Visit note: workshop for kinetic table pieces, two people

They build to order, one piece per customer, about 25 a year. They now want a motorised drumming hand: a life-size adult right hand, palm down on a table, whose four fingers drum impatiently while the thumb lies still. It is a display piece for adults, with nothing to grip or carry.

What they asked for:

- **Rhythm:** little finger first, index last, each tap heard separately on a wooden table, then a pause longer than the roll. 40 to 60 rounds a minute on fresh cells.
- **Movement:** every fingertip rises at least 12 mm.
- **Look:** pale, lifelike digits with nails and skin creases. The works stay in open view. Some customers will want another person's hand, so the digits may change from order to order while the rest stays the same.
- **Size:** while running it stays within 200 mm long, 180 mm wide and 80 mm high. At most 800 g.
- **Supply:** 3 V from AA cells (IEC LR6), about 1 W in steady running, no cord. The owner changes the cells with one small hand tool. Cells put in the wrong way round must do no harm.
- **Switching:** one fingertip turns it on or off; the hand must not slide or tip.
- **Visitors:** people will hold a finger down while it runs, and will pick the whole thing up by one finger or by the thumb. Nothing may break. When it is lifted by its frame, the fingertips may sag no more than 5 mm.
- **Place:** dry rooms, standing loose on any flat table, no fixing.

Price: middle of their range. It may look and feel hand-built, but the volume will not pay for tooling. They assemble it themselves with bench tools, a torch and a soldering iron.

**Design reasoning**

**A tap, not a nod**

The sound decides the mechanism. A crank under each finger would be simple, but with a 14 mm stroke at 49 rounds a minute the tip peaks at π × 0.82 × 14 = 36 mm/s and has stopped when it reaches the table. A finger dropped from 14 mm lands at √(2 × 9.81 × 0.014) = 0.5 m/s. So I lift each finger and let go. Four separate actuators could do that too, but they need a controller and four drives. One shaft with four lobes holds the order of the taps in metal.

Each finger sits on a lever that swings on a common rod, 21 mm above the table and just behind the finger roots. Behind the rod the lever carries a flat tail. The camshaft lies 36 mm behind the rod and 42 mm above the table. A lobe comes forward over the top, presses the tail down, and slips off its end. The tail stops 34 mm behind the pivot, just short of the shaft. If it ran on, it would ride down the lobe and lower the finger gently.

The fingers rest at different heights, so the levers rest at different angles and the lobes differ in reach: 21, 22, 25 and 17.5 mm from index to little finger. The little finger's tip rises least. Its lobe turns the lever 15 degrees, and the pad starts about 52 mm ahead of the pivot, so it rises 14 mm. The lobes are set 25 degrees apart with the little finger's leading, which should put the taps 0.07 to 0.1 s apart. The rest of the 1.2 s turn is the pause.

**Where the motor goes**

In line with the camshaft, outside the frame, a small gearmotor adds about 53 mm to the 45 mm half-width. With the thumb reaching 90 mm the other way that makes 188 mm, over the 180 allowed. Above the shaft it has to clear a 25 mm lobe: 42 + 25 + 24 = 91 mm, over the 80. Behind the shaft, on a deck at rail height, it fits both limits.

I buy motor, foot bracket and 60:1 gearhead as one unit. At work its shaft turns at about 127 rpm. Pulleys of 13 and 33.5 mm pitch diameter bring that to 127 × 13 / 33.5 = 49 rpm.

The link is a round rubber belt, because somebody will hold a finger. Stalled, the unit gives about 240 mN m, which a toothed drive would turn into 240 × 33.5 / 13 = 620 mN m at the camshaft. I expect the round belt to slip at 60 to 80. That loads the gearhead with at most 80 × 13 / 33.5 = 31 mN m, against 75 rated.

The need is small. The middle finger weighs about 23 g with its centre some 37 mm ahead of the pivot, so 0.023 × 9.81 × 37 = 8 mN m. With overlapping lifts I estimate 12 mN m at the camshaft. Two belt strands at about 2.5 N each put roughly 6 N on the nearer bush, or 0.4 MPa on a 4 × 4 mm bore.

**Picked up by a finger**

This is the case I size the steel for. At 800 g, 8 N acts up to 78 mm from the pivot, and the tail comes down on the floor of the base, 30 mm from the pivot, with 8 × 78 / 30 = 21 N. At the tail's joint, 13 mm from its end, the lever's ledge is 2.7 mm deep and 2.5 thick. Taken alone it sees 21 × 13 / 3.0 = 91 MPa, which S355 carries easily. The rod sees 8 + 21 = 29 N over 84 mm between the rails: 29 × 84 / 4 / 6.1 = 100 MPa.

The levers are laser-cut from 2.5 mm sheet and stand on edge, stiff in the direction of the lift and slim inside the finger. The lobe needs a wide flat, so each tail is a separate 12 mm wide piece, set on a tenon, welded and ground flush. Twisting one bar would need a longer shank. Turned brass hubs are soldered into the levers. Together they fill the rod from rail to rail, which keeps each tail under its lobe without spacers.

Each lever also has a spur hanging into a slot in the floor. When the frame is lifted, the finger sinks 2.5 degrees and the spur meets the slot's end.

**Frame, shafts and skin**

At 25 a year everything flat is laser-cut. The base is one 3 mm S235 sheet with both rails folded up. Two 10 mm wide uprights stand in notches of the rails, and the deck lies across the rear; all are welded. The bush seats are reamed in line after welding, since heat would pull separately finished bores out of line. The steel also gives the weight that holds the hand still.

Camshaft and rod are 42CrMo4, hardened and ground to 3.97 mm for 4 mm bores. The cams are 4 mm plate. Each has a set screw in its heel that fills a narrow seat in the shaft, so place and phase come from the shaft and need no setting. A collar at one end and a brass cap at the other hold the shaft endwise. The pulleys are turned.

Casting the digits would need a set of moulds for every new hand. I print them solid in resin, so another hand is another print, provided the socket and the line of the pads stay. They are glued on. The thumb sits on a folded bracket screwed to the near rail.

**Which way round**

Run backward, a lobe would jam against the end of a tail, so polarity matters. Two AA cells sit in a holder under the deck with polarised press studs and a keyed plug. A Schottky diode after the switch blocks reversed cells and costs about 0.3 V. The lead from the diode is cut too short to reach the wrong motor tag. A resettable fuse covers a stalled motor. No lead crosses a moving joint.

The switch stands on a small plate behind the near upright and throws sideways, between the front and rear feet, so a push does not slew the hand.

**Putting it together**

The frame is welded and reamed, then takes bushes and thumb bracket. Gearmotor, switch and plug are wired on the bench and run to check direction. The loom passes round the welded deck, so its red lead is soldered to the fuse only once it is in the frame. The camshaft is pushed through the cams one at a time, and the rod through the levers in the same way. Then come belt, holder and feet. The digits are glued with their pads on a flat plate. The cells go in last, from below, and are closed in by a steel pan that hooks onto the floor and takes two screws.

**Against the brief**

- Rhythm: met on fresh cells by calculation, 49 a minute. It falls as the cells run down, to about 40 at 2.6 V and lower after that. The sound of the taps is to be tested.
- Lift: met, 14 mm at the lowest finger.
- Look: met. Works open, and digits changeable before gluing.
- Size: met, about 171 × 156 × 67 mm in motion, the height set by the longest lobe.
- Mass: met by volume: frame 275 g, moving metal 145, digits 115, gearmotor 84, cells 46 and the rest 30 make about 695 of 800 g; weigh the first one.
- Power: about 3 V × 0.3 A = 0.9 W, to be tested.
- Cells: met. One hex key; reversed cells are blocked.
- Switching: 1.5 N at 58 mm height is 87 N mm, against about 6.9 N × 35 mm = 240 to tip it. Not to slide, the piece needs friction of 1.5 / 6.9 = 0.22 under it. Some weight rests on the finger pads, so the true margins are smaller and are to be tested.
- Held finger: to be tested, both the slip torque and a push on a finger that its lobe is holding up, where the belt gives no relief. Lever and camshaft must be worked out for that push before release.
- Picked up by a digit: met in the steel on the stresses above; resin, glue and solder joints are to be tested. Lifting by the little finger, with the frame held level, also puts about 8 × 31.5 = 250 N mm sideways on its hub's solder, still to be worked out. The thumb's bracket sees 8 N × 60 mm in twist, about 16 MPa.
- Sag: 78 × sin 2.5° = 3.4 mm of 5 as drawn, but not shown as glued. The glue gap lets a lever set some 2° off, and 78 × sin 4.5° = 6.1 mm, so each spur must be gauged 0.7 mm off its slot's end while the glue sets.
- Place: met for dry rooms, loose on four rubber feet.
- Assembly: open. Frame and tails are TIG-welded, and their torch may be gas only; ask them, or buy these parts in welded.
- Price: not costed; add up the parts before release. Nothing needs tooling.

Weak spots still open: the belt is open and has no tensioner, and oil on it cuts its grip to perhaps 25 mN m, against 12 needed; its slackening with age must be measured. A broken finger means breaking a glue joint, which the workshop has yet to agree to. The gearmotor's foot holes must be checked on the unit bought, because the deck is drilled to suit them.

design.py (build123d, millimetres) builds the pieces and their assembly, and ends with product, the parts list, where each made piece names the folder of its shop programs. Its other words: bodies: what moves as one, the first standing still; joins: how the copies of a body hold; joints: a tree, each at 0 in the pose drawn; holds_by: the pair that keeps a setting, or hand, or load; stops: copies that meet at the end of a range; couples: gears, screws, belts and cables; followers: pushed along until they touch; cables: drawn only; order: each copy with the way it comes from, and how far; show: about six seconds of the product at work; in_place: wound, tied or threaded where it sits; yearly: how many are made in a year; spec: the ratings, loads, sizes and flows of such a product; drives: what moves each axis; tools: tool points with their payload; unit: two parts of one bought reducer or screw. Part 1 of 2:

FILE: design.py
"""Drumming hand: a gearmotor turns four lobed cams, which lift four resin fingers in turn and let them fall on the table.

x runs from the fingertips to the wrist, y from the thumb to the little finger; the camshaft lies at x = 0.
"""

import math
from bisect import bisect
from itertools import accumulate

from build123d import *


# Frame
PLATE = 3
SHEET = 2.5
FOOT_D, FOOT_H = 6, 1  # rubber feet
FOOT_X, FOOT_Y = (-26, 29), 35
BASE_HALF = 45
BASE_REAR = 33
BASE_BEND_R = 3  # the rails are folded up from the floor
RAIL_TOP = 21
LUG_R = 4
HATCH_FRONT, HATCH_HALF = 12.5, 31  # the cells are changed through the floor
UPRIGHT_W = 10
UPRIGHT_FOOT = 18  # the uprights stand in notches of the rails
NOTCH_PLAY = 0.4
BLEND_L, BLEND_H, BLEND_TOE = 3, 4.5, 0.5  # each upright runs out into its rail
FAR_TOP, FAR_CORNER_R = 49, 1
NEAR_TOP, NEAR_CORNER_R = 50, 3
SHELF_L, SHELF_H = 4, 4  # carries the switch plate
DECK_FRONT, DECK_REAR, DECK_REAR_HALF = 22, 45.5, 30.5
DECK_TAB_REAR, DECK_TAB_Y = 50, (-5, 25)  # under the gearmotor's foot; it narrows and runs on to the rear to take the ear of the cell cover
DECK_HOLE_D, DECK_HOLE_X, DECK_HOLE_Y, DECK_HOLE_PITCH = 3, 28.5, -4.5, 23.5
CORNER_R = 1.5

# ISO metric screws, and their clearance holes to ISO 273
SET_THREAD, PULLEY_THREAD, DECK_THREAD, THUMB_THREAD, BRACKET_THREAD = 2, 3, 2.5, 3, 3
SET_SCREW_L, PULLEY_SCREW_L = 2.5, 4  # none stands out of its collar, cam or hub
HOLDER_HOLE_D, HOLDER_SINK_D, COVER_HOLE_D, THUMB_HOLE_D = 2.7, 5.6, 2.9, 3.2
BRACKET_HOLE_D, BRACKET_SINK_D, BRACKET_SCREW_L = 3.4, 6.72, 8  # ISO 10642
NUT_AF, NUT_H = 5.5, 2.4  # ISO 4032

# The thumb bracket's dowel, pressed into the rail until it is flush behind
DOWEL_D, DOWEL_L, DOWEL_SEAT_D, DOWEL_HOLE_D = 3, 4, 2.98, 3.1

# Axes
SHAFT_Z = 42
PIVOT_X, PIVOT_Z = -36, 21
MOTOR_X = 41
BORE = 4  # H7, in bushes, hubs, cams, collars and pulleys
SHAFT_D = 3.97
CHAMFER = 0.3
END_PLAY = 0.1

# Fingers: where each lever lies, and how far its tail points up at rest
FINGERS = ("Index", "Middle", "Ring", "Little")
LEVER_Y = {"Index": -31.5, "Middle": -13, "Ring": 5.5, "Little": 31.5}
LEVER_REST = {"Index": 4, "Middle": -1, "Ring": -10, "Little": 6}

# Lever, measured from its pivot
BAR_W = 10
BAR_RISE = 7
SHANK_UNDER = 3
TAIL_FRONT, TAIL_TOP, TAIL_W = 14, 9, 12  # the lobes land 16 to 25 from the pivot, on the flat
TAIL_NOSE_W, SHOULDER_L, SHOULDER_R = 5, 6, 5
TAIL_END = 34  # cut short just behind the top of the lift, so that the lobe slips off and the finger drops
TENON_AT, TENON_L, TENON_PLAY = 21, 3, 0.2
LEDGE_END, LEDGE_TIP = 27, 2  # the shank runs on under the tail
TANG_L, TANG_TIP_W = 19, 6  # the end inside the finger
EYE_R, EYE_D, EYE_FILLET_R = 5, 6, 1.5
SPUR_W, SPUR_L = 4, 19  # its tip hangs in a slot of the floor, and catches the finger when the hand is picked up
SPUR_SLOT_W, CATCH_ANGLE = 4.5, 2.5
HUB_COLLAR_D, HUB_D = 7.5, 5.96
RAIL_PLAY = 0.3  # inside and outside each folded rail
HUB_REACH = BASE_HALF - PLATE - RAIL_PLAY - LEVER_Y["Little"]  # from a lever's middle to the end of its hub's collar
HUB_L = LEVER_Y["Ring"] - LEVER_Y["Middle"] - END_PLAY  # the four hubs fill the rod from rail to rail
LONG_HUB_L = HUB_REACH + (LEVER_Y["Little"] - LEVER_Y["Ring"] - END_PLAY) / 2
HUB_WAY = {"Index": 1, "Middle": 1, "Ring": 1, "Little": -1}  # along y, from the collar
ROD_HALF = 47.5
CLIP_GROOVE_D, CLIP_GROOVE_W = 3.2, 0.65  # DIN 6799 size 3.2
CLIP_D, CLIP_T = 7, 0.6
CLIP_Y = BASE_HALF + RAIL_PLAY

# Cams: the little finger's leads, and each of the others follows one step later
CAM_T = 4
CAM_Y = {"Index": -30.5, "Middle": -11.5, "Ring": 8.5, "Little": 32}
CAM_REACH = {"Index": 21, "Middle": 22, "Ring": 25, "Little": 17.5}
CAM_FIRST, CAM_STEP = 3, 25
CAM_ANGLE = {name: CAM_FIRST + k * CAM_STEP for k, name in enumerate(FINGERS)}
HEEL_R, NOSE_R, FLANK_R = 5, 3.5, 60

# Camshaft
SHAFT_NEAR, SHAFT_FAR = -49.5, 66
FLAT_ANGLE = 220  # its set screws all bear on flats in one line
FLAT_AT, FLAT_L = 1.5, 3.5
CAM_SEAT_L = 2.2  # a cam's screw fills its seat like a key, which sets the cam's place and its phase
BUSH_D, BUSH_L, BUSH_FLANGE_D, BUSH_FLANGE_T = 5.5, 4, 9, 0.75  # wrapped bush 0404, seat 5.5 H7
BUSH_PRESS = 0.04
COLLAR_D, COLLAR_L = 8, 5
COLLAR_Y = BASE_HALF + BUSH_FLANGE_T + END_PLAY
CAP_BORE, CAP_DEPTH = 4.1, 4
COLLAR_SCREW_AT = 2

# Belt drive
BELT_Y, BELT_D = 58, 2.4
GROOVE_ANGLE, GROOVE_MOUTH_W, GROOVE_ROOT_W = 40, 2.8, 1  # a vee, in which the cord wedges clear of the root
PULLEY_W, PULLEY_HUB_D = 4, 11
LARGE_D, LARGE_PITCH_D = 34, 33.5
LARGE_HUB_L = 6
SMALL_D, SMALL_PITCH_D, SMALL_HUB_L = 15, 13, 8
PULLEY_SCREW_AT = 5  # from the groove

# Gearmotor, bought whole: motor, foot bracket and gearhead come as one unit, of the MFA 918D kind.
# With plus on its marked tag it turns clockwise, seen on the end of its shaft, which carries the lobes forward over the top.
MOTOR_Y = 23.5
MOTOR_D, MOTOR_L, MOTOR_CAP_L, MOTOR_WALL = 24.2, 30.5, 3, 2.5
MOTOR_BOSS_D = 6.15
MOTOR_SHAFT_D, MOTOR_SHAFT_L, PINION_D, PINION_L = 2, 7, 5, 4
BRUSH_R, BRUSH_ANGLE, BRUSH_D, BRUSH_H = 7, 25, 3.6, 0.6
TAG_R, TAG_ANGLES, TAG_W, TAG_T, TAG_L = 9, (5, -62), 2, 0.4, 3.5  # minus, then plus
GEARHEAD_D, GEARHEAD_L, GEARHEAD_WALL = 25, 17.5, 2
COVER_NOTCH_W, COVER_NOTCH_L = 7, 1.5
GEARHEAD_BOSS_D, GEARHEAD_BOSS_L = 7, 2
GEARS_D, GEARHEAD_RATIO = 15, 60
OUTPUT_L, OUTPUT_FLAT_AT, OUTPUT_FLAT_L = 18, 1.5, 12  # 4 mm D-shaft
BRACKET_T, BRACKET_W, BRACKET_FOOT_L = 1.5, 19, 28
BRACKET_HOLE_X, BRACKET_HOLE_Y = 6.5, (0, 18)  # four plain holes, to each side of the motor's axis
GEARHEAD_Y = MOTOR_Y + BRACKET_T

# Switch: it throws along y, between the front and the rear feet, so that a push does not slew the hand
SWITCH_X, SWITCH_Y, SWITCH_Z = 16.5, -42.5, 42
SWITCH_PLATE_REAR, SWITCH_PLATE_W = 25.5, 13
SWITCH_SLOT_W = 6.4  # for an M6 x 0.75 bush, which slides in from the inner side
SWITCH_BODY, SWITCH_PIN_T, SWITCH_PIN_L, SWITCH_PIN_PITCH = (13, 8, 10), 0.8, 4, 5
SWITCH_BUSH_L, TOGGLE_PIVOT, TOGGLE_L, TOGGLE_LEAN = 6, 4.5, 12, 12
WASHER_D, WASHER_BORE, WASHER_T = 10, 6.2, 0.5

# Supply: two IEC LR6 cells in a holder under the deck
HOLDER_X, HOLDER_SIZE, HOLDER_SCREW_Y = 29.5, (31.6, 58, 14.5), (-12, 12)
CELL_D, CELL_L, CELL_PITCH, CELL_DROP = 14.3, 50.3, 14.8, 8.4
CELL_SHIFT = 2  # away from its spring
STUD_PITCH, STUD_D, STUD_NECK_D, STUD_L, STUD_NECK_L = 12.7, 5.8, 5.2, 3, 1  # the press studs of an IEC 6LR61; the holder's plus is the small one
CROWN_D, CROWN_WALL, CROWN_SLITS, CROWN_SLIT_W = 8.5, 0.3, 6, 0.5  # the large one
PLUG_SIZE, PLUG_LEAD_PITCH = (26, 12.5, 4), 2
FUSE_D, FUSE_T, FUSE_LEG_L, FUSE_LEG_PITCH = 7.4, 3, 7, 5
DIODE_D, DIODE_L, DIODE_LEG_D, DIODE_LEG_L, DIODE_ANGLE = 5.3, 9.5, 1.3, 4, 35  # DO-201AD
LEG_D, WIRE_D, SOLDER_LAP = 0.5, 1.1, 3

# Cell cover: a pan under the cells, flush with the floor. Two hooks lie on the floor ahead of it, and its ear is screwed under the deck
COVER_T, COVER_BEND_R, COVER_PLAY = 1, 1, 0.5
COVER_REAR, COVER_EAR_REAR, COVER_EAR_Y = 47, 56.5, (4, DECK_TAB_Y[1])
COVER_SCREW_X, COVER_SCREW_Y = 52.5, (8.5, 20.5)
HOOK_W, HOOK_L, HOOK_H, HOOK_LEAD_IN = 4, 4, 2.5, 1

# Thumb bracket
THUMB_FACE_Y = -49.5
THUMB_TANG_X, THUMB_TANG_L, SOCKET_LEAD_IN = 18, 13.5, 1
THUMB_BRACKET_L, THUMB_BRACKET_W, THUMB_BRACKET_Z, THUMB_BEND_R = 27, 12, 13, BASE_BEND_R
THUMB_SCREW_X, THUMB_DOWEL_X = (0, 9), -5
ACCESS_D = 6  # the thumb's screws pass through the far rail on the tip of a straight driver

# Digits. Rows run from beyond the root to the tip: x, y, z of the middle, then width and depth.
DIGIT_ROWS = {
    "Index": [(-28, -31.5, 23, 18, 24), (-47, -32.5, 25.5, 18.5, 23), (-56.5, -34, 29, 19, 22), (-63, -34.5, 29.5, 19.5, 21.5),
              (-70, -34.5, 25, 19, 19.5), (-84, -35.5, 15.5, 18, 16), (-92.5, -36.5, 8, 15.5, 14), (-100.5, -37, 2.5, 14.5, 11.5)],
    "Middle": [(-30, -12.5, 26, 17, 20.5), (-52, -13, 30, 17.5, 20), (-63.5, -13.5, 33.5, 18.5, 20), (-70, -13.5, 33.5, 19.5, 21),
               (-78.5, -13.5, 27.5, 19, 19.5), (-94, -13.5, 17.5, 17, 15.5), (-103.5, -13.5, 9, 15.5, 13.5), (-111, -13.5, 1.5, 14.5, 11.5)],
    "Ring": [(-31, 5.5, 27.5, 15.5, 19), (-50.5, 6.5, 30, 16, 18), (-64, 8, 32, 16, 17), (-71, 9, 29.5, 17, 17.5),
             (-80, 10, 23.5, 16.5, 16.5), (-94, 12, 13.5, 17, 15.5), (-102, 14, 7.5, 16, 13.5), (-109, 15.5, 2.5, 14.5, 12)],
    "Little": [(-31, 31.5, 27, 15.5, 18), (-46.5, 32, 29.5, 15.5, 17.5), (-56.5, 33, 30.5, 16, 17), (-62, 33.5, 30, 17, 18),
               (-68.5, 34.5, 25, 16.5, 17), (-81.5, 37.5, 15, 16.5, 16), (-87, 40, 8, 15, 13), (-95, 43.5, 2.5, 13.5, 11.5)],
    "Thumb": [(29.5, -45, 16.5, 26.5, 30), (17.5, -52.5, 20.5, 30, 33.5), (6.5, -59, 20, 29, 30), (-3.5, -65.5, 15, 22, 23.5),
              (-16.5, -70, 11.5, 22.5, 22.5), (-28, -74.5, 9.5, 22, 19.5), (-36, -80, 8.5, 18.5, 15.5), (-44, -86, 6, 14, 12.5)],
}
FULLNESS, TIP_DOME, SECTIONS = 2.25, 7, 24
ROOT_X = {"Index": -38.5, "Middle": -41, "Ring": -42, "Little": -41}  # where the root's face crosses the lever
ROOT_LEAN = 25
NAIL = {"Index": (9.5, 12, 14), "Middle": (9.5, 12.5, 14), "Ring": (10, 13, 18), "Little": (8, 10, 14), "Thumb": (12.5, 15, 12)}  # width, length, roll
NAIL_SINK, NAIL_CURVE_R, NAIL_SLOPE = 0.5, 26, 7
KNUCKLE_ROW = {"Index": 3, "Middle": 3, "Ring": 3, "Little": 3, "Thumb": 4}  # where the skin creases
CREASE_R, CREASE_DEPTH, CREASE_PITCH = 2, 0.15, 2.6
LAST_JOINT_ROW, WRINKLE_DEPTH = 5, 0.05  # finer creases cross each finger's last joint
FOLD_ROLL, FOLD_R, FOLD_DEPTH = 90, 5, 0.25  # the fold down each flank of a bent knuckle
DENT_RUN, DENT_R, DENT_DEPTH = 16, 7, 1.3  # the hollow behind the thumb's first knuckle
WEB_RUN, WEB_ROLL, WEB_R, WEB_L, WEB_DEPTH = 28, -30, 10, 70, 1.4  # the long hollow where its web begins
WRINKLE_STEPS = (2, 3, 4)  # the creases go on toward its nail
GLUE_GAP = 0.25

MIN_Z = (Align.CENTER, Align.CENTER, Align.MIN)
MAX_Z = (Align.CENTER, Align.CENTER, Align.MAX)


def toward(angle):
    """The direction square to the shafts that rises by angle from +x."""
    return Vector(math.cos(math.radians(angle)), 0, math.sin(math.radians(angle)))


def on_axis(x, y, z, angle=0, way=1):
    """The place of a piece whose Z runs along a shaft (way: toward +y or -y) and whose X points toward angle."""
    return Plane((x, y, z), toward(angle), (0, way, 0)).location


def pointing(at, direction):
    """The place of a screw whose head looks along direction."""
    return Plane(at, z_dir=direction).location


def turned(points):
    """The half section of a round piece from its (radius, z) corners."""
    with BuildSketch(Plane.XZ) as outline:
        Polygon(*points, align=None)
    return outline.sketch


def radial_hole(d, z, reach, angle=0):
    """A hole from the Z axis outward."""
    return Solid.make_cylinder(d / 2, reach, Plane((0, 0, z), z_dir=Vector(1, 0, 0).rotate(Axis.Z, angle)))


# Digits

def runs(rows):
    """How far along the digit each row lies."""
    return [0, *accumulate(math.dist(a[:3], b[:3]) for a, b in zip(rows, rows[1:]))]


def row_at(rows, run):
    """The row at any place along the digit, on a smooth curve through the given ones."""
    marks, last = runs(rows), len(rows) - 1
    k = min(bisect(marks, run) - 1, last - 1)
    step = marks[k + 1] - marks[k]
    t = (run - marks[k]) / step
    around = [(max(i - 1, 0), min(i + 1, last)) for i in (k, k + 1)]
    slopes = [[(v - u) * step / (marks[j] - marks[i]) for u, v in zip(rows[i], rows[j])] for i, j in around]
    return [(1 - t) ** 2 * ((1 + 2 * t) * a + t * p) + t * t * ((3 - 2 * t) * b + (t - 1) * q) for a, b, p, q in zip(rows[k], rows[k + 1], *slopes)]


def station(rows, run):
    """The plane across the digit (Y toward its back, Z toward its tip), with the half width and half depth there."""
    x, y, z, width, depth = row_at(rows, run)
    ahead, behind = (Vector(row_at(rows, r)[:3]) for r in (min(run + 5, runs(rows)[-1]), max(run - 5, 0)))
    along = (ahead - behind).normalized()
    return Plane((x, y, z), Vector(0, 0, 1).cross(along), along), width / 2, depth / 2


def skin(rows):
    """A digit's body, lofted through full ovals and closed by a dome."""
    length = runs(rows)[-1]
    places = [((length - TIP_DOME) * k / SECTIONS, 1) for k in range(SECTIONS + 1)]
    places += [(length - TIP_DOME * (1 - math.sin(a)), math.cos(a)) for a in map(math.radians, (18, 36, 52, 66, 77, 85))]
    full = lambda v: math.copysign(abs(v) ** (2 / FULLNESS), v)
    oval = [(full(math.sin(k * math.pi / 8)), -full(math.cos(k * math.pi / 8))) for k in range(16)]
    with BuildPart() as body:
        for run, size in places:
            plane, half_w, half_d = station(rows, run)
            with BuildSketch(plane):
                with BuildLine():
                    add(Edge.make_spline([Vector(u * half_w * size, v * half_d * size) for u, v in oval], periodic=True, parameters=list(range(17))))
                make_face()
        loft()
    return body.part


def nail_fold(name):
    """What is taken off a fingertip to leave the arched nail inside its fold of skin."""
    rows, (width, length, roll) = DIGIT_ROWS[name], NAIL[name]
    plane, half_w, half_d = station(rows, runs(rows)[-1] - length * 0.72)
    back = plane.y_dir.rotate(Axis((0, 0, 0), plane.z_dir), -roll)
    crown = Plane(plane.origin + back * (half_d - NAIL_SINK), plane.z_dir, back)
    crown = Plane(crown.location * Rotation(0, NAIL_SLOPE, 0))
    arch_r = width * 0.6
    with BuildPart() as fold:
        with BuildSketch(crown.offset(-arch_r * 0.75)):
            with Locations((length * 0.22, 0)):
                RectangleRounded(length * 1.2, width, width * 0.42)
        extrude(amount=arch_r * 2)
        arch = Plane(crown.origin - crown.z_dir * NAIL_CURVE_R, -crown.z_dir, crown.y_dir)
        add(Solid.make_torus(NAIL_CURVE_R - arch_r, arch_r, arch), mode=Mode.SUBTRACT)
    return fold.part


def on_skin(rows, run, roll):
    """The plane at a spot of the skin, roll degrees from the back toward -y: X points into the digit, and Z toward its tip."""
    plane, half_w, half_d = station(rows, run)
    out = plane.y_dir.rotate(Axis((0, 0, 0), plane.z_dir), -roll)
    reach = (abs(out.dot(plane.x_dir) / half_w) ** FULLNESS + abs(out.dot(plane.y_dir) / half_d) ** FULLNESS) ** (-1 / FULLNESS)
    return Plane(plane.origin + out * reach, -out, plane.z_dir)


def crease(rows, run, roll=0, radius=CREASE_R, depth=CREASE_DEPTH):
    """A ring that dips into the skin and runs out to both sides."""
    spot, ring_r = on_skin(rows, run, roll), max(station(rows, run)[1:]) * 1.3 + radius
    return Solid.make_torus(ring_r, radius, spot.shift_origin(spot.origin + spot.x_dir * (depth - radius + ring_r)))


def digit(name):
    """A digit with its nail and creases, where it lies on the table."""
    rows = DIGIT_ROWS[name]
    with BuildPart() as cast:
        add(skin(rows))
        add(nail_fold(name), mode=Mode.SUBTRACT)
        for step in (-1, 0, 1):
            add(crease(rows, runs(rows)[KNUCKLE_ROW[name]] + step * CREASE_PITCH), mode=Mode.SUBTRACT)
        split(bisect_by=Plane.XY)  # the pad is flattened where it meets the table
    return cast.part


def lever_place(name):
    return Location((PIVOT_X, LEVER_Y[name], PIVOT_Z), (0, -LEVER_REST[name], 0))


def tang_outline():
    """The lever's corners ahead of its eye, as (x, z)."""
    top = BAR_RISE + BAR_W / 2
    return [(0, top), (-TANG_L, top), (-TANG_L, top - TANG_TIP_W), (-EYE_R, top - BAR_W), (0, top - BAR_W)]


def finger(name):
    """A finger about its pivot, cut off at the root, with the socket for its lever."""
    rows, root = DIGIT_ROWS[name], Plane((ROOT_X[name] - PIVOT_X, 0, BAR_RISE), z_dir=toward(-ROOT_LEAN))
    folds = [crease(rows, runs(rows)[KNUCKLE_ROW[name]], way * FOLD_ROLL, FOLD_R, FOLD_DEPTH) for way in (-1, 1)]
    folds += [crease(rows, runs(rows)[LAST_JOINT_ROW] - step * CREASE_PITCH, depth=WRINKLE_DEPTH) for step in (0, 1)]
    with BuildPart() as part:
        with Locations((-PIVOT_X, -LEVER_Y[name], -PIVOT_Z)):
            add(digit(name))
            add(folds, mode=Mode.SUBTRACT)
        split(bisect_by=root, keep=Keep.BOTTOM)
        with BuildSketch(Plane((0, 0, 0), toward(LEVER_REST[name]), (0, -1, 0))):  # socket
            Polygon(*tang_outline(), align=None)
            offset(amount=GLUE_GAP, kind=Kind.INTERSECTION)
            with Locations((0, BAR_RISE)):
                Rectangle(EYE_R, BAR_W + 2 * GLUE_GAP, align=(Align.MIN, Align.CENTER))
            with Locations((-TANG_L - END_PLAY, BAR_RISE)):  # the socket's floor sets the tang's depth, on a film of glue
                Rectangle(BAR_W, 2 * BAR_W, align=(Align.MAX, Align.CENTER), mode=Mode.SUBTRACT)
        extrude(amount=SHEET / 2 + GLUE_GAP, both=True, mode=Mode.SUBTRACT)
    return part.part


def make_index_finger():
    return finger("Index")


def make_middle_finger():
    return finger("Middle")


def make_ring_finger():
    return finger("Ring")


def make_little_finger():
    return finger("Little")


def make_thumb():
    rows = DIGIT_ROWS["Thumb"]
    with BuildPart() as part:
        add(digit("Thumb"))
        add(crease(rows, DENT_RUN, 0, DENT_R, DENT_DEPTH), mode=Mode.SUBTRACT)
        for step in WRINKLE_STEPS:
            add(crease(rows, runs(rows)[KNUCKLE_ROW["Thumb"]] + step * CREASE_PITCH, depth=WRINKLE_DEPTH), mode=Mode.SUBTRACT)
        spot = on_skin(rows, WEB_RUN, WEB_ROLL)
        web = Plane(spot.origin + spot.x_dir * (WEB_DEPTH - WEB_R), spot.z_dir, spot.y_dir)
        with BuildSketch(web):
            Ellipse(WEB_L / 2, WEB_R)
            split(bisect_by=Plane.XZ, keep=Keep.TOP)
        revolve(axis=Axis(web.origin, web.x_dir), mode=Mode.SUBTRACT)
        split(bisect_by=Plane.XZ.offset(-THUMB_FACE_Y), keep=Keep.TOP)
        with BuildSketch(Plane.XZ.offset(BASE_HALF)):  # socket
            with Locations((THUMB_TANG_X - PLATE / 2, THUMB_BRACKET_Z)):
                Rectangle(PLATE + 2 * GLUE_GAP, THUMB_BRACKET_W + 2 * GLUE_GAP)
        extrude(amount=THUMB_TANG_L, mode=Mode.SUBTRACT)
        chamfer(part.faces().sort_by(Axis.Y)[-1].inner_wires()[0].edges(), SOCKET_LEAD_IN)
    return part.part


# Frame

def rail_outline():
    """A rail seen from the side: the pivot's lug, the notch for the upright and the step for the deck."""
    notch = UPRIGHT_W + NOTCH_PLAY
    with BuildSketch() as rail:
        Polygon((PIVOT_X - LUG_R, 0), (BASE_REAR, 0), (BASE_REAR, RAIL_TOP - PLATE), (DECK_FRONT, RAIL_TOP - PLATE),
                (DECK_FRONT, RAIL_TOP), (PIVOT_X - LUG_R, RAIL_TOP), align=None)
        with Locations((PIVOT_X, PIVOT_Z)):
            Circle(LUG_R)
        with Locations((0, UPRIGHT_FOOT)):
            Rectangle(notch, RAIL_TOP, align=(Align.CENTER, Align.MIN), mode=Mode.SUBTRACT)
    return rail.sketch


def floor_openings():
    """The hatch for the cells, and the slots whose ends stop the levers' spurs just below the fingers' rest"""
    with BuildSketch() as openings:
        with Locations((HATCH_FRONT, 0)):
            RectangleRounded(BASE_REAR, 2 * HATCH_HALF, CORNER_R, align=(Align.MIN, Align.CENTER))
        for name in FINGERS:
            end = PIVOT_X + (SPUR_L - SPUR_W / 2) * math.sin(math.radians(LEVER_REST[name] + CATCH_ANGLE)) + SPUR_W / 2
            with Locations((round(end, 1), LEVER_Y[name])):
                RectangleRounded(SPUR_L, SPUR_SLOT_W, 0.8, align=(Align.MAX, Align.CENTER))
    return openings.sketch


def make_base():
    with BuildPart() as part:
        with BuildSketch(Plane.YZ):
            with Locations((0, FOOT_H + BASE_HALF)):
                RectangleRounded(2 * BASE_HALF, 2 * BASE_HALF, BASE_BEND_R + PLATE)
                RectangleRounded(2 * (BASE_HALF - PLATE), 2 * (BASE_HALF - PLATE), BASE_BEND_R, mode=Mode.SUBTRACT)
        extrude(amount=2 * BASE_REAR, both=True)
        extrude(Plane.XZ * rail_outline(), amount=2 * BASE_HALF, both=True, mode=Mode.INTERSECT)
        extrude(floor_openings(), amount=RAIL_TOP, mode=Mode.SUBTRACT)
        with Locations(*[pointing((PIVOT_X, way * BASE_HALF, PIVOT_Z), (0, way, 0)) for way in (-1, 1)]):
            CounterSinkHole(BORE / 2, BORE / 2 + CHAMFER, PLATE, 90)
        for way, d in ((-1, THUMB_HOLE_D), (1, ACCESS_D)):  # for the thumb bracket's screws
            with Locations(*[pointing((x, way * BASE_HALF, THUMB_BRACKET_Z), (0, way, 0)) for x in THUMB_SCREW_X]):
                Hole(d / 2, PLATE)
        with Locations(pointing((THUMB_DOWEL_X, -BASE_HALF, THUMB_BRACKET_Z), (0, -1, 0))):
            CounterSinkHole(DOWEL_SEAT_D / 2, DOWEL_SEAT_D / 2 + CHAMFER, PLATE, 90)
    return part.part


def upright_outline(top, corner_r, shelf):
    """An upright about its bush."""
    with BuildSketch() as outline:
        with Locations((0, UPRIGHT_FOOT - SHAFT_Z)):
            Rectangle(UPRIGHT_W, top - UPRIGHT_FOOT, align=(Align.CENTER, Align.MIN))
        fillet(outline.vertices().group_by(Axis.Y)[-1], corner_r)
        edge, rail, seat = UPRIGHT_W / 2, RAIL_TOP - SHAFT_Z, SWITCH_Z - PLATE - SHAFT_Z
        Polygon((-edge, rail), (-edge, rail + BLEND_H), (-edge - BLEND_L, rail + BLEND_TOE), (-edge - BLEND_L, rail), align=None)
        if shelf:
            Polygon((edge, seat - SHELF_H - SHELF_L), (edge + SHELF_L, seat - SHELF_H), (edge + SHELF_L, seat), (edge, seat), align=None)
    return outline.sketch


def upright(top, corner_r, shelf, outside):
    """The bush is pressed in from the face that looks outside, along +Z or -Z."""
    with BuildPart() as part:
        extrude(upright_outline(top, corner_r, shelf), amount=PLATE)
        with Locations(pointing((0, 0, PLATE * (outside > 0)), (0, 0, outside))):
            CounterSinkHole(BUSH_D / 2, BUSH_D / 2 + CHAMFER, PLATE, 90)
    return part.part


def make_far_upright():
    return upright(FAR_TOP, FAR_CORNER_R, shelf=False, outside=-1)


def make_near_upright():
    return upright(NEAR_TOP, NEAR_CORNER_R, shelf=True, outside=1)


DECK_HOLES = [(DECK_HOLE_X, DECK_HOLE_Y + k * DECK_HOLE_PITCH) for k in (-1, 0, 1)]
HOLDER_SCREWS = [(HOLDER_X, y) for y in HOLDER_SCREW_Y]
COVER_SCREWS = [(COVER_SCREW_X, y) for y in COVER_SCREW_Y]
# Two screws stand in the deck's countersinks and pass through one diagonal of the gearmotor's foot, with nuts on top.
# Its holes leave them 0.4 of play, which takes up the pitch errors of foot (0.2) and deck (0.1)
BRACKET_SCREWS = [(MOTOR_X + way * BRACKET_HOLE_X, y) for way, y in zip((1, -1), BRACKET_HOLE_Y)]


def deck_outline():
    with BuildSketch() as outline:
        corners = [(DECK_FRONT, BASE_HALF), (BASE_REAR, BASE_HALF), (DECK_REAR, DECK_REAR_HALF)]
        Polygon(*[(x, -y) for x, y in corners], *corners[::-1], align=None)
        near, far = DECK_TAB_Y
        Polygon((DECK_REAR, near), (DECK_TAB_REAR, near), (COVER_EAR_REAR, COVER_EAR_Y[0]), (COVER_EAR_REAR, far), (DECK_REAR, far), align=None)
        fillet(outline.vertices().sort_by(Axis.X)[-3:], CORNER_R)
        with Locations(*DECK_HOLES):
            Circle(DECK_HOLE_D / 2, mode=Mode.SUBTRACT)
    return outline.sketch


def make_deck():
    with BuildPart() as part:
        extrude(deck_outline(), amount=PLATE)
        with Locations(*HOLDER_SCREWS, *COVER_SCREWS):
            Hole(DECK_THREAD / 2)
        with Locations(*[pointing((x, y, 0), (0, 0, -1)) for x, y in BRACKET_SCREWS]):
            CounterSinkHole(BRACKET_HOLE_D / 2, BRACKET_SINK_D / 2, PLATE, 90)
    return part.part


def switch_plate_outline():
    """The plate about its switch."""
    with BuildSketch() as outline:
        with Locations((UPRIGHT_W / 2 - SWITCH_X, 0)):
            RectangleRounded(SWITCH_PLATE_REAR - UPRIGHT_W / 2, SWITCH_PLATE_W, CORNER_R, align=(Align.MIN, Align.CENTER))
        with Locations((0, SWITCH_PLATE_W / 2)):
            SlotCenterToCenter(SWITCH_PLATE_W, SWITCH_SLOT_W, rotation=90, mode=Mode.SUBTRACT)
        fillet(outline.vertices().sort_by_distance((0, SWITCH_PLATE_W))[:2], 0.5)
    return outline.sketch


def make_switch_plate():
    with BuildPart() as part:
        extrude(switch_plate_outline(), amount=PLATE)
    return part.part


def angle_section(a, b, t, r):
    """A folded strip's section, t thick and r inside, with its outer corner at the origin and legs a along X and b along Y."""
    with BuildSketch() as section:
        Polygon((0, 0), (a, 0), (a, t), (t, t), (t, b), (0, b), align=None)
        fillet(section.vertices().sort_by_distance((t, t))[0], r)
        fillet(section.vertices().sort_by_distance((0, 0))[0], r + t)
    return section.sketch


def make_thumb_bracket():
    """Screwed to the near rail, with a tang that stands out into the thumb"""
    with BuildPart() as part:
        extrude(angle_section(THUMB_BRACKET_L, THUMB_TANG_L, PLATE, THUMB_BEND_R), amount=THUMB_BRACKET_W / 2, both=True)
        with BuildSketch(Plane.XZ):
            with Locations(*[(THUMB_TANG_X - x, 0) for x in THUMB_SCREW_X]):
                Circle(THUMB_THREAD / 2)
            with Locations((THUMB_TANG_X - THUMB_DOWEL_X, 0)):
                Circle(DOWEL_HOLE_D / 2)
        extrude(amount=-PLATE, mode=Mode.SUBTRACT)
    return part.part


DECK_UNDER = RAIL_TOP - PLATE
COVER_FRONT, COVER_SIDE, COVER_H = HATCH_FRONT + COVER_PLAY, HATCH_HALF - COVER_PLAY, DECK_UNDER - FOOT_H
COVER_CORNER = COVER_T + COVER_BEND_R


def hook_outline():
    """A hook above its fold, as (x, z) from the underside of the floor; its nose has a lead-in."""
    rear, tip, top = COVER_FRONT + HOOK_W, COVER_FRONT - HOOK_L, PLATE + HOOK_H
    with BuildSketch() as hook:
        Polygon((COVER_FRONT, COVER_CORNER), (rear, COVER_CORNER), (rear, top), (tip, top), (tip, PLATE + HOOK_LEAD_IN),
                (tip + HOOK_LEAD_IN, PLATE), (COVER_FRONT, PLATE), align=None)
    return hook.sketch


def ear_outline():
    """The cover's ear behind its fold."""
    with BuildSketch() as ear:
        with Locations((COVER_REAR + COVER_BEND_R, COVER_EAR_Y[0])):
            Rectangle(COVER_EAR_REAR - COVER_REAR - COVER_BEND_R, COVER_EAR_Y[1] - COVER_EAR_Y[0], align=(Align.MIN, Align.MIN))
        fillet(ear.vertices().group_by(Axis.X)[-1], CORNER_R)
        with Locations(*COVER_SCREWS):
            Circle(COVER_HOLE_D / 2, mode=Mode.SUBTRACT)
    return ear.sketch


def make_cell_cover():
    """Shuts the cells into their holder; with its two screws out, it slides back off the floor. Its underside is z = 0"""
    # A cell can sink 0.45 onto the pan, and stays between its contacts.
    with BuildSketch() as fold:
        Circle(COVER_CORNER)
        Circle(COVER_BEND_R, mode=Mode.SUBTRACT)
        Rectangle(COVER_CORNER, COVER_CORNER, align=(Align.MIN, Align.MIN), mode=Mode.INTERSECT)
    half, under_ear = COVER_SIDE - COVER_CORNER, COVER_H - COVER_CORNER
    with BuildPart() as part:
        with BuildSketch(Plane((COVER_REAR, 0, 0), (-1, 0, 0), (0, 1, 0))):  # pan and rear wall
            add(angle_section(COVER_REAR - COVER_FRONT, under_ear, COVER_T, COVER_BEND_R))
        extrude(amount=half, both=True)
        extrude(Plane((COVER_FRONT, half, COVER_CORNER), (0, 0, -1), (1, 0, 0)) * fold.sketch, amount=HOOK_W, dir=(1, 0, 0))  # hooks
        extrude(Plane.XZ.offset(-COVER_SIDE) * hook_outline(), amount=COVER_T, dir=(0, -1, 0))
        mirror(about=Plane.XZ)
        extrude(Plane((COVER_REAR + COVER_BEND_R, COVER_EAR_Y[0], under_ear), (-1, 0, 0), (0, 1, 0)) * fold.sketch,
                amount=COVER_EAR_Y[1] - COVER_EAR_Y[0], dir=(0, 1, 0))  # ear
        extrude(Plane.XY.offset(COVER_H) * ear_outline(), amount=COVER_T, dir=(0, 0, -1))
    return part.part


# Levers and their pivot

TAIL_UNDER = TAIL_TOP - SHEET


def lever_outline():
    """A lever stands on edge: tang, eye, spur, and a shank with a ledge and a tenon for the tail, as (x, z)."""
    step, before, behind = TAIL_FRONT - TENON_PLAY / 2, TENON_AT - TENON_L / 2, TENON_AT + TENON_L / 2
    with BuildSketch() as web:
        Polygon(*tang_outline(), align=None)
        Polygon((0, SHANK_UNDER), (TAIL_FRONT, SHANK_UNDER), (LEDGE_END, TAIL_UNDER - LEDGE_TIP), (LEDGE_END, TAIL_UNDER),
                (behind, TAIL_UNDER), (behind, TAIL_TOP), (before, TAIL_TOP), (before, TAIL_UNDER),
                (step, TAIL_UNDER), (step, TAIL_TOP), tang_outline()[0], align=None)
        Circle(EYE_R)
        tip = Vector(0, SPUR_W / 2 - SPUR_L)  # the spur tapers from the eye
        out = Vector(1, 0).rotate(Axis.Z, math.degrees(math.asin((EYE_R - SPUR_W / 2) / tip.Y)))
        flank = [tip + out * SPUR_W / 2, out * EYE_R]
        Polygon(*[(p.X, p.Y) for p in flank], *[(-p.X, p.Y) for p in flank[::-1]], align=None)
        with Locations(tip):
            Circle(SPUR_W / 2)
        fillet(web.vertices().sort_by_distance((EYE_R, SHANK_UNDER))[0], EYE_FILLET_R)
    return web.sketch


def make_lever():
    with BuildPart() as part:
        extrude(Plane.XZ * lever_outline(), amount=SHEET / 2, both=True)
        with Locations(*[pointing((0, way * SHEET / 2, 0), (0, way, 0)) for way in (-1, 1)]):
            CounterSinkHole(EYE_D / 2, EYE_D / 2 + CHAMFER, SHEET, 90)
    return part.part


def tail_outline():
    """The flat that a cam presses, measured from the pivot: round shoulders, the mortise, and a square end to slip off."""
    with BuildSketch() as outline:
        half = [(TAIL_FRONT, TAIL_NOSE_W / 2), (TAIL_FRONT + SHOULDER_L, TAIL_W / 2), (TAIL_END, TAIL_W / 2)]
        Polygon(*[(x, -y) for x, y in half], *half[::-1], align=None)
        fillet(outline.vertices().group_by(Axis.X)[1], SHOULDER_R)
        with Locations((TENON_AT, 0)):
            Rectangle(TENON_L + TENON_PLAY, SHEET + TENON_PLAY, mode=Mode.SUBTRACT)
    return outline.sketch


def make_tail():
    with BuildPart() as part:
        extrude(tail_outline(), amount=SHEET)
    return part.part


def full_lift(name):
    """The degrees by which a finger can be raised before its tail meets the floor; its cam gives 14 to 20."""
    corner = Vector(TAIL_END, TAIL_UNDER)
    drop = math.asin((PIVOT_Z - FOOT_H - PLATE) / corner.length) + math.atan2(corner.Y, corner.X)
    return round(LEVER_REST[name] + math.degrees(drop) - 0.05, 1)


def bored(outside, length):
    """A half section closed by the reamed bore and its two lead-ins."""
    r = BORE / 2
    return [(r + CHAMFER, 0), *outside, (r + CHAMFER, length), (r, length - CHAMFER), (r, CHAMFER)]


HUB_SHOULDER = HUB_REACH - SHEET / 2


def hub(length):
    """Soldered into the lever up to its collar; its length keeps the next lever under its cam"""
    collar, r = HUB_COLLAR_D / 2, HUB_D / 2
    outside = [(collar - CHAMFER, 0), (collar, CHAMFER), (collar, HUB_SHOULDER), (r, HUB_SHOULDER), (r, length - CHAMFER), (r - CHAMFER, length)]
    with BuildPart() as part:
        revolve(turned(bored(outside, length)), Axis.Z)
    return part.part


def make_hub():
    return hub(HUB_L)


def make_long_hub():
    return hub(LONG_HUB_L)


def make_pivot_rod():
    with BuildPart() as part:
        Cylinder(SHAFT_D / 2, 2 * ROD_HALF)
        chamfer(part.edges().filter_by(GeomType.CIRCLE), CHAMFER)
        with BuildSketch(Plane.XY.offset(CLIP_Y), Plane.XY.offset(-CLIP_Y - CLIP_GROOVE_W)):
            Circle(BORE)
            Circle(CLIP_GROOVE_D / 2, mode=Mode.SUBTRACT)
        extrude(amount=CLIP_GROOVE_W, mode=Mode.SUBTRACT)
    return part.part


# Camshaft

def cam_outline(name):
    """A lobe along X: the heel and the nose, joined by two tangent arcs."""
    span, heel, nose = CAM_REACH[name] - NOSE_R, FLANK_R - HEEL_R, FLANK_R - NOSE_R
    x = (span**2 + heel**2 - nose**2) / (2 * span)
    centre = Vector(x, -math.sqrt(heel**2 - x**2))
    start, end = (centre + (at - centre).normalized() * FLANK_R for at in (Vector(0, 0), Vector(span, 0)))
    with BuildSketch() as outline:
        with BuildLine():
            flank = RadiusArc(start, end, FLANK_R)
            mirror(flank, Plane.XZ)
            ThreePointArc(end, (CAM_REACH[name], 0), (end.X, -end.Y))
            ThreePointArc(start, (-HEEL_R, 0), (start.X, -start.Y))
        make_face()
    return outline.sketch


def cam(name):
    with BuildPart() as part:
        extrude(cam_outline(name), amount=CAM_T, dir=(0, 0, 1))
        Hole(BORE / 2)
        chamfer(part.edges().filter_by(GeomType.CIRCLE).filter_by(lambda e: math.isclose(e.radius, BORE / 2)), CHAMFER)
        add(radial_hole(SET_THREAD, CAM_T / 2, 2 * HEEL_R, FLAT_ANGLE - CAM_ANGLE[name]), mode=Mode.SUBTRACT)
    return part.part


def make_index_cam():
    return cam("Index")


def make_middle_cam():
    return cam("Middle")


def make_ring_cam():
    return cam("Ring")


def make_little_cam():
    return cam("Little")


COLLAR_SCREW_Y = COLLAR_Y + COLLAR_SCREW_AT
FLATS_Y = [-COLLAR_SCREW_Y, *CAM_Y.values(), COLLAR_SCREW_Y, BELT_Y + PULLEY_SCREW_AT]
FLATS = [(y, CAM_SEAT_L if y in CAM_Y.values() else FLAT_L) for y in FLATS_Y]


def make_camshaft():
    with BuildPart() as part:
        with Locations((0, 0, SHAFT_NEAR)):
            Cylinder(SHAFT_D / 2, SHAFT_FAR - SHAFT_NEAR, align=MIN_Z)
        chamfer(part.edges().filter_by(GeomType.CIRCLE), CHAMFER)
        for y, length in FLATS:
            with Locations((FLAT_AT, 0, y)):
                Box(BORE, BORE, length, align=(Align.MIN, Align.CENTER, Align.CENTER), mode=Mode.SUBTRACT)
    return part.part


def collar_outside():
    r = COLLAR_D / 2
    return [(r - CHAMFER, 0), (r, CHAMFER), (r, COLLAR_L - CHAMFER), (r - CHAMFER, COLLAR_L)]


def make_collar():
    """Holds the camshaft against the far bush"""
    with BuildPart() as part:
        revolve(turned(bored(collar_outside(), COLLAR_L)), Axis.Z)
        add(radial_hole(SET_THREAD, COLLAR_SCREW_AT, COLLAR_D), mode=Mode.SUBTRACT)
    return part.part


def make_cap():
    r = CAP_BORE / 2
    with BuildPart() as part:
        revolve(turned([(r + CHAMFER, 0), *collar_outside(), (0, COLLAR_L), (0, CAP_DEPTH), (r, CAP_DEPTH), (r, CHAMFER)]), Axis.Z)
        add(radial_hole(SET_THREAD, COLLAR_SCREW_AT, COLLAR_D), mode=Mode.SUBTRACT)
    return part.part


def groove_r(pitch_d, width):
    """The radius at which the vee has that width, with the belt touching both flanks."""
    half_angle = math.radians(GROOVE_ANGLE / 2)
    return pitch_d / 2 - BELT_D / 2 / math.sin(half_angle) + width / 2 / math.tan(half_angle)


def pulley(d, pitch_d, hub_l):
    """A grooved disc from z = 0, with its hub above."""
    r, hub, length = d / 2, PULLEY_HUB_D / 2, PULLEY_W + hub_l
    rim = [(r - CHAMFER, 0), (r, CHAMFER), (r, PULLEY_W - CHAMFER), (r - CHAMFER, PULLEY_W)]
    with BuildPart() as part:
        revolve(turned(bored([*rim, (hub, PULLEY_W), (hub, length - CHAMFER), (hub - CHAMFER, length)], length)), Axis.Z)
        with BuildSketch(Plane.XZ):
            flank = [(groove_r(pitch_d, w), w / 2) for w in (GROOVE_ROOT_W, GROOVE_MOUTH_W)] + [(d, GROOVE_MOUTH_W / 2)]
            Polygon(*[(x, PULLEY_W / 2 - z) for x, z in flank], *[(x, PULLEY_W / 2 + z) for x, z in flank[::-1]], align=None)
        revolve(axis=Axis.Z, mode=Mode.SUBTRACT)
        add(radial_hole(PULLEY_THREAD, PULLEY_W / 2 + PULLEY_SCREW_AT, PULLEY_HUB_D), mode=Mode.SUBTRACT)
    return part.part


def make_large_pulley():
    return pulley(LARGE_D, LARGE_PITCH_D, LARGE_HUB_L)


def make_small_pulley():
    return pulley(SMALL_D, SMALL_PITCH_D, SMALL_HUB_L)


# Bought parts

def make_belt():
    """An O-ring stretched by 10 % over both pulleys, which thins its cord."""
    large, small = LARGE_PITCH_D / 2, SMALL_PITCH_D / 2
    out = Vector(1, 0).rotate(Axis.Z, math.degrees(math.acos((large - small) / MOTOR_X)))
    a, b = out * large, Vector(MOTOR_X, 0) + out * small
    with BuildPart() as part:
        with BuildLine() as path:
            Line(a, b)
            ThreePointArc(b, (MOTOR_X + small, 0), (b.X, -b.Y))
            Line((b.X, -b.Y), (a.X, -a.Y))
            ThreePointArc((a.X, -a.Y), (-large, 0), a)
        with BuildSketch(Plane(a, (0, 0, 1), b - a)):
            Circle(BELT_D / 2)
        sweep(path=path.wire())
    return part.part


def make_bush():
    flange, r, end = BUSH_FLANGE_D / 2, (BUSH_D + BUSH_PRESS) / 2, BUSH_L - BUSH_FLANGE_T
    with BuildPart() as part:
        revolve(turned([(BORE / 2, -BUSH_FLANGE_T), (flange, -BUSH_FLANGE_T), (flange, 0), (r, 0), (r, end - CHAMFER), (r - CHAMFER, end), (BORE / 2, end)]), Axis.Z)
    return part.part


def make_motor():
    """The can with its magnets; the shaft leaves along +Z from the face at z = 0."""
    can = MOTOR_L - MOTOR_CAP_L
    with BuildPart() as part:
        Cylinder(MOTOR_D / 2, can, align=MAX_Z)
        fillet(part.edges().sort_by(Axis.Z)[-1], 1)
        Cylinder(MOTOR_BOSS_D / 2, BRACKET_T, align=MIN_Z)
        with Locations((0, 0, -MOTOR_WALL)):
            Cylinder(MOTOR_D / 2 - MOTOR_WALL, can, align=MAX_Z, mode=Mode.SUBTRACT)
        Hole(MOTOR_SHAFT_D / 2 + 0.02)
        with Locations(*[(0, side * MOTOR_D / 2, -can) for side in (-1, 1)]):  # crimps that hold the cap
            Box(3, 2, 4, mode=Mode.SUBTRACT)
    return part.part


def make_motor_cap():
    with BuildPart() as part:
        with Locations((0, 0, -MOTOR_L)):
            Cylinder(MOTOR_D / 2, MOTOR_CAP_L, align=MIN_Z)
        fillet(part.edges().sort_by(Axis.Z)[0], 2)
        with Locations((0, 0, -MOTOR_L)):
            Cylinder(MOTOR_BOSS_D / 2, 1, align=MAX_Z)
            with PolarLocations(BRUSH_R, 2, -BRUSH_ANGLE):  # brush holders
                Cylinder(BRUSH_D / 2, BRUSH_H, align=MAX_Z)
            for angle in TAG_ANGLES:
                with PolarLocations(TAG_R, 1, -angle):
                    Box(TAG_T, TAG_W, TAG_L, align=MAX_Z)
            Cylinder(MOTOR_SHAFT_D / 2 + 0.02, MOTOR_CAP_L, align=MIN_Z, mode=Mode.SUBTRACT)
    return part.part


def make_rotor():
    """Shaft, armature, commutator and the pinion that the unit's maker has fitted"""
    shaft, armature, commutator = MOTOR_SHAFT_D / 2, MOTOR_D / 2 - MOTOR_WALL - 0.5, 2.5
    front, rear = -MOTOR_WALL - END_PLAY, MOTOR_CAP_L - MOTOR_L + END_PLAY
    with BuildPart() as part:
        revolve(turned([(0, MOTOR_SHAFT_L), (shaft, MOTOR_SHAFT_L), (shaft, front), (commutator, front), (commutator, front - 2), (armature, front - 2),
                        (armature, rear + 6), (commutator, rear + 6), (commutator, rear), (shaft, rear), (shaft, 0.5 - MOTOR_L), (0, 0.5 - MOTOR_L)]), Axis.Z)
        with Locations((0, 0, MOTOR_SHAFT_L)):
            Cylinder(PINION_D / 2, PINION_L, align=MAX_Z)
    return part.part


MOTOR_RISE = SHAFT_Z - RAIL_TOP


def make_motor_bracket():
    """The gearmotor's own back plate, folded into a foot. The origin lies on the deck, under the gearhead's seat."""
    with BuildPart() as part:
        section = Plane((0, 0, 0), (0, -1, 0), (-1, 0, 0)) * angle_section(BRACKET_FOOT_L, MOTOR_RISE, BRACKET_T, BRACKET_T)
        extrude(section, amount=BRACKET_W / 2, both=True)
        fillet(part.edges().filter_by(Axis.Z).group_by(Axis.Y)[0], CORNER_R)
        seat = Plane((0, 0, MOTOR_RISE), (1, 0, 0), (0, 1, 0))
        with BuildSketch(seat):
            Circle(GEARHEAD_D / 2)
        extrude(amount=-BRACKET_T)
        with Locations(seat):
            Hole(MOTOR_BOSS_D / 2, BRACKET_T)
        with Locations(*[(way * BRACKET_HOLE_X, y - GEARHEAD_Y, BRACKET_T) for way in (-1, 1) for y in BRACKET_HOLE_Y]):
            Hole(BRACKET_HOLE_D / 2, BRACKET_T)
    return part.part


def make_gearhead():
    """The gear frame under its red cover, whose rim has a notch on top."""
    with BuildPart() as part:
        Cylinder(GEARHEAD_D / 2, GEARHEAD_L, align=MIN_Z)
        fillet(part.edges().sort_by(Axis.Z)[-1], 1)
        Cylinder(GEARHEAD_BOSS_D / 2, GEARHEAD_L + GEARHEAD_BOSS_L, align=MIN_Z)
        Cylinder(GEARS_D / 2 + 1, GEARHEAD_L - GEARHEAD_WALL, align=MIN_Z, mode=Mode.SUBTRACT)
        Hole(BORE / 2)
        with Locations((0, -GEARHEAD_D / 2, 0)):
            Box(COVER_NOTCH_W, 2 * GEARHEAD_WALL, COVER_NOTCH_L, align=MIN_Z, mode=Mode.SUBTRACT)
    return part.part


def make_gearhead_shaft():
    """The D-shaft with the last stages of gears, in the gearhead's coordinates."""
    end, gears = GEARHEAD_L + OUTPUT_L, MOTOR_SHAFT_L - BRACKET_T + 0.5
    with BuildPart() as part:
        with Locations((0, 0, gears)):
            Cylinder(GEARS_D / 2, GEARHEAD_L - GEARHEAD_WALL - END_PLAY - gears, align=MIN_Z)
            Cylinder(SHAFT_D / 2, end - gears, align=MIN_Z)
        chamfer(part.edges().sort_by(Axis.Z)[-1], CHAMFER)
        with Locations((OUTPUT_FLAT_AT, 0, end)):
            Box(BORE, BORE, OUTPUT_FLAT_L, align=(Align.MIN, Align.CENTER, Align.MAX), mode=Mode.SUBTRACT)
    return part.part


def make_switch():
    """The panel's upper face is z = 0."""
    with BuildPart() as part:
        with Locations((0, 0, -PLATE)):
            Box(*SWITCH_BODY, align=MAX_Z)
            Cylinder(6 / 2, PLATE + SWITCH_BUSH_L, align=MIN_Z)
        with Locations((0, 0, TOGGLE_PIVOT)):
            Sphere(1.85, mode=Mode.SUBTRACT)
            Cone(1.5, 2, SWITCH_BUSH_L - TOGGLE_PIVOT, align=MIN_Z, mode=Mode.SUBTRACT)
        with Locations((0, 0, -PLATE - SWITCH_BODY[2])):
            with GridLocations(SWITCH_PIN_PITCH, 0, 2, 1):
                Box(SWITCH_PIN_T, 2, SWITCH_PIN_L, align=MAX_Z)
    return part.part


def make_toggle():
    with BuildPart() as part:
        Sphere(1.8)
        Cone(1, 1.4, TOGGLE_L, align=MIN_Z)
        fillet(part.edges().sort_by(Axis.Z)[-1], 1.2)
    return part.part

def make_switch_washer():
    with BuildPart() as part:
        Cylinder(WASHER_D / 2, WASHER_T, align=MIN_Z)
        Hole(WASHER_BORE / 2)
    return part.part


def make_switch_nut():
    with BuildPart() as part:
        with BuildSketch():
            RegularPolygon(8 / 2, 6, major_radius=False)
            Circle(6 / 2, mode=Mode.SUBTRACT)
        extrude(amount=1.6)
    return part.part


def studs():
    """A small and a large press stud on z = 0. Turned over, they fit another such pair, and only one way round"""
    neck, head = STUD_NECK_D / 2, STUD_D / 2
    barb = [(neck, 0), (neck, STUD_NECK_L), (head, STUD_NECK_L + CHAMFER)]
    with BuildPart() as small:
        revolve(turned([(0, 0), *barb, (head, STUD_L - CHAMFER), (head - CHAMFER, STUD_L), (0, STUD_L)]), Axis.Z)
    with BuildPart() as crown:
        inside = [(r, STUD_L - z) for r, z in barb]
        foot = [(head, 0), (CROWN_D / 2, 0), (CROWN_D / 2, CROWN_WALL), (head + CROWN_WALL, CROWN_WALL)]
        revolve(turned([*inside, *foot, *[(r + CROWN_WALL, z) for r, z in inside[::-1]]]), Axis.Z)
        with Locations((0, 0, CROWN_WALL)):
            with PolarLocations(head, CROWN_SLITS):
                Box(head, CROWN_SLIT_W, STUD_L, align=MIN_Z, mode=Mode.SUBTRACT)
    return [small.part.translate((-STUD_PITCH / 2, 0, 0)), crown.part.translate((STUD_PITCH / 2, 0, 0))]


STUD_SEAT = Plane((0, -HOLDER_SIZE[1] / 2, -HOLDER_SIZE[2] / 2), (1, 0, 0), (0, -1, 0))


def make_plug():
    """The keyed plug of the loom, with its shell below z = 0"""
    with BuildPart() as part:
        with BuildSketch():
            SlotOverall(*PLUG_SIZE[:2])
        extrude(amount=-PLUG_SIZE[2])
        add(studs())
    return part.part


def make_holder():
    """Hangs from z = 0, open below; a spring and a contact for each cell, and two press studs at the thumb's end"""
    width, length, height = HOLDER_SIZE
    room = length - 2.4
    with BuildPart() as part:
        Box(width, length, height, align=MAX_Z)
        with Locations((0, 0, -11)):
            Box(width, room, height, align=MAX_Z, mode=Mode.SUBTRACT)
        with BuildSketch(Plane.XZ):
            with Locations((-CELL_PITCH / 2, -CELL_DROP), (CELL_PITCH / 2, -CELL_DROP)):
                Circle(CELL_D / 2 + 0.1)
            with Locations((0, -5)):
                Rectangle(CELL_PITCH, height, align=(Align.CENTER, Align.MAX))
        extrude(amount=room / 2, both=True, mode=Mode.SUBTRACT)
        for way in (-1, 1):
            with Locations(cell_place(way)):
                with Locations((0, 0, -(room - CELL_L) / 2 - CELL_SHIFT)):
                    Cone(4.5, 2.5, (room - CELL_L) / 2 + CELL_SHIFT, align=MIN_Z)
                with Locations((0, 0, CELL_L)):
                    Cylinder(2.5, (room - CELL_L) / 2 - CELL_SHIFT, align=MIN_Z)
        with Locations(STUD_SEAT):
            add(studs())
        with Locations(*[Location((0, y, -2), (180, 0, 0)) for y in HOLDER_SCREW_Y]):
            CounterSinkHole(HOLDER_HOLE_D / 2, HOLDER_SINK_D / 2, 2, 90)
            Cylinder(3, height, align=MIN_Z, mode=Mode.SUBTRACT)
    return part.part


def cell_place(way):
    """A cell in the holder's coordinates, with its plus pole toward way."""
    return on_axis(way * CELL_PITCH / 2, way * (CELL_SHIFT - CELL_L / 2), -CELL_DROP, way=way)


def make_cell():
    with BuildPart() as part:
        Cylinder(CELL_D / 2, CELL_L - 1.2, align=MIN_Z)
        chamfer(part.edges().filter_by(GeomType.CIRCLE), 0.4)
        Cylinder(5.1 / 2, CELL_L, align=MIN_Z)
    return part.part


def make_fuse():
    """The origin is the tip of its first leg"""
    with BuildPart() as part:
        with Locations((FUSE_LEG_L, -FUSE_LEG_PITCH / 2, 0)):
            Cylinder(FUSE_D / 2, FUSE_T)
        fillet(part.edges().filter_by(GeomType.CIRCLE), 1)
        with BuildSketch(Plane.YZ):
            with Locations((0, 0), (-FUSE_LEG_PITCH, 0)):
                Circle(LEG_D / 2)
        extrude(amount=FUSE_LEG_L)
    return part.part


def make_diode():
    """Along Z; its anode's leg is bent up at z = 0 to lie along a pin of the switch"""
    with BuildPart() as part:
        with Locations((0, 0, DIODE_LEG_L)):
            Cylinder(DIODE_D / 2, DIODE_L, align=MIN_Z)
        chamfer(part.edges().filter_by(GeomType.CIRCLE), CHAMFER)
        with BuildLine() as legs:
            FilletPolyline((SOLDER_LAP + DIODE_LEG_D, 0, 0), (0, 0, 0), (0, 0, DIODE_L + 2 * DIODE_LEG_L), radius=DIODE_LEG_D)
        with BuildSketch(Plane.YZ.offset(SOLDER_LAP + DIODE_LEG_D)):
            Circle(DIODE_LEG_D / 2)
        sweep(path=legs.wire())
    return part.part


TAG_HALF_SPAN = TAG_R * math.sin(math.radians(TAG_ANGLES[0] - TAG_ANGLES[1]) / 2)


def make_capacitor():
    """A ceramic disc whose legs reach across the ends of the motor's tags."""
    with BuildPart() as part:
        Cylinder(2, 2)
        fillet(part.edges().filter_by(GeomType.CIRCLE), 0.8)
        Cylinder(LEG_D / 2, 2 * TAG_HALF_SPAN + 1, rotation=(90, 0, 0))
    return part.part


def make_foot():
    with BuildPart() as part:
        Cone(FOOT_D / 2 - 0.5, FOOT_D / 2, FOOT_H, align=MAX_Z)
    return part.part


def make_clip():
    with BuildPart() as part:
        with BuildSketch():
            Circle(CLIP_D / 2)
            Circle(CLIP_GROOVE_D / 2, mode=Mode.SUBTRACT)
            Rectangle(CLIP_D, 2.7, align=(Align.MIN, Align.CENTER), mode=Mode.SUBTRACT)
        extrude(amount=CLIP_T)
    return part.part


def screw(head, d, length, top, key):
    """A screw with the (radius, z) outline of its head, and a hexagon socket for that key."""
    tip = d * 0.12
    with BuildPart() as part:
        revolve(turned([(0, top), *head, (d / 2, tip - length), (d / 2 - tip, -length), (0, -length)]), Axis.Z)
        with BuildSketch(Plane.XY.offset(top)):
            RegularPolygon(key / 2, 6, major_radius=False)
        extrude(amount=-1.1, mode=Mode.SUBTRACT)
    return part.part


def set_screw(d, length, key):
    return screw([(d / 2, 0)], d, length, 0, key)


def countersunk_screw(d, length, head_d, key):
    return screw([(head_d / 2, 0), (d / 2, (d - head_d) / 2)], d, length, 0, key)


def make_cam_screw():
    return set_screw(SET_THREAD, SET_SCREW_L, 0.9)


def make_pulley_screw():
    return set_screw(PULLEY_THREAD, PULLEY_SCREW_L, 1.5)


def make_holder_screw():
    return countersunk_screw(DECK_THREAD, 5, HOLDER_SINK_D, 1.5)


def make_bracket_screw():
    return countersunk_screw(BRACKET_THREAD, BRACKET_SCREW_L, BRACKET_SINK_D, 2)


def make_bracket_nut():
    with BuildPart() as part:
        with BuildSketch():
            RegularPolygon(NUT_AF / 2, 6, major_radius=False)
            Circle(BRACKET_THREAD / 2, mode=Mode.SUBTRACT)
        extrude(amount=NUT_H)
        r, edge = NUT_AF / 2, math.tan(math.radians(30))
        revolve(turned([(0, 0), (r, 0), (r + 1, edge), (r + 1, NUT_H - edge), (r, NUT_H), (0, NUT_H)]), Axis.Z, mode=Mode.INTERSECT)
    return part.part


def make_cover_screw():
    r, top = 4.7 / 2, 1.4
    return screw([(1, top), (r - 0.5, top - 0.5), (r, 0.3), (r, 0), (DECK_THREAD / 2, 0)], DECK_THREAD, COVER_T + PLATE, top, 1.5)


def make_thumb_screw():
    r, top = 5.5 / 2, THUMB_THREAD
    return screw([(r - CHAMFER, top), (r, top - CHAMFER), (r, 0), (THUMB_THREAD / 2, 0)], THUMB_THREAD, 2 * PLATE, top, 2.5)


def make_dowel():
    with BuildPart() as part:
        Cylinder(DOWEL_D / 2, DOWEL_L, align=MIN_Z)
        chamfer(part.edges().filter_by(GeomType.CIRCLE), CHAMFER)
    return part.part


OUTPUT_FLAT_ANGLE = 135
HOLDER_AT = Vector(HOLDER_X, 0, DECK_UNDER)
PLUG_AT = HOLDER_AT + STUD_SEAT.offset(STUD_L).origin
PLUG_PLUS, PLUG_MINUS = (PLUG_AT + (PLUG_SIZE[0] / 2, -PLUG_SIZE[2] / 2, way * PLUG_LEAD_PITCH / 2) for way in (-1, 1))
MOTOR_MINUS, MOTOR_PLUS = (Vector(MOTOR_X, MOTOR_Y - MOTOR_L - TAG_L, SHAFT_Z) + toward(angle) * TAG_R for angle in TAG_ANGLES)
SWITCH_IN, SWITCH_OUT = (Vector(SWITCH_X, SWITCH_Y + way * SWITCH_PIN_PITCH / 2, SWITCH_Z - PLATE - SWITCH_BODY[2] - SWITCH_PIN_L) for way in (1, -1))
FUSE_AT = SWITCH_IN + (0, (SWITCH_PIN_T + LEG_D) / 2, SOLDER_LAP)
FUSE_IN = FUSE_AT + (0, FUSE_LEG_PITCH, 0)
DIODE_WAY = Vector(1, 0, 0).rotate(Axis.Z, DIODE_ANGLE)
ANODE = SWITCH_OUT + (0, (SWITCH_PIN_T + DIODE_LEG_D) / 2, -DIODE_LEG_D / 2)
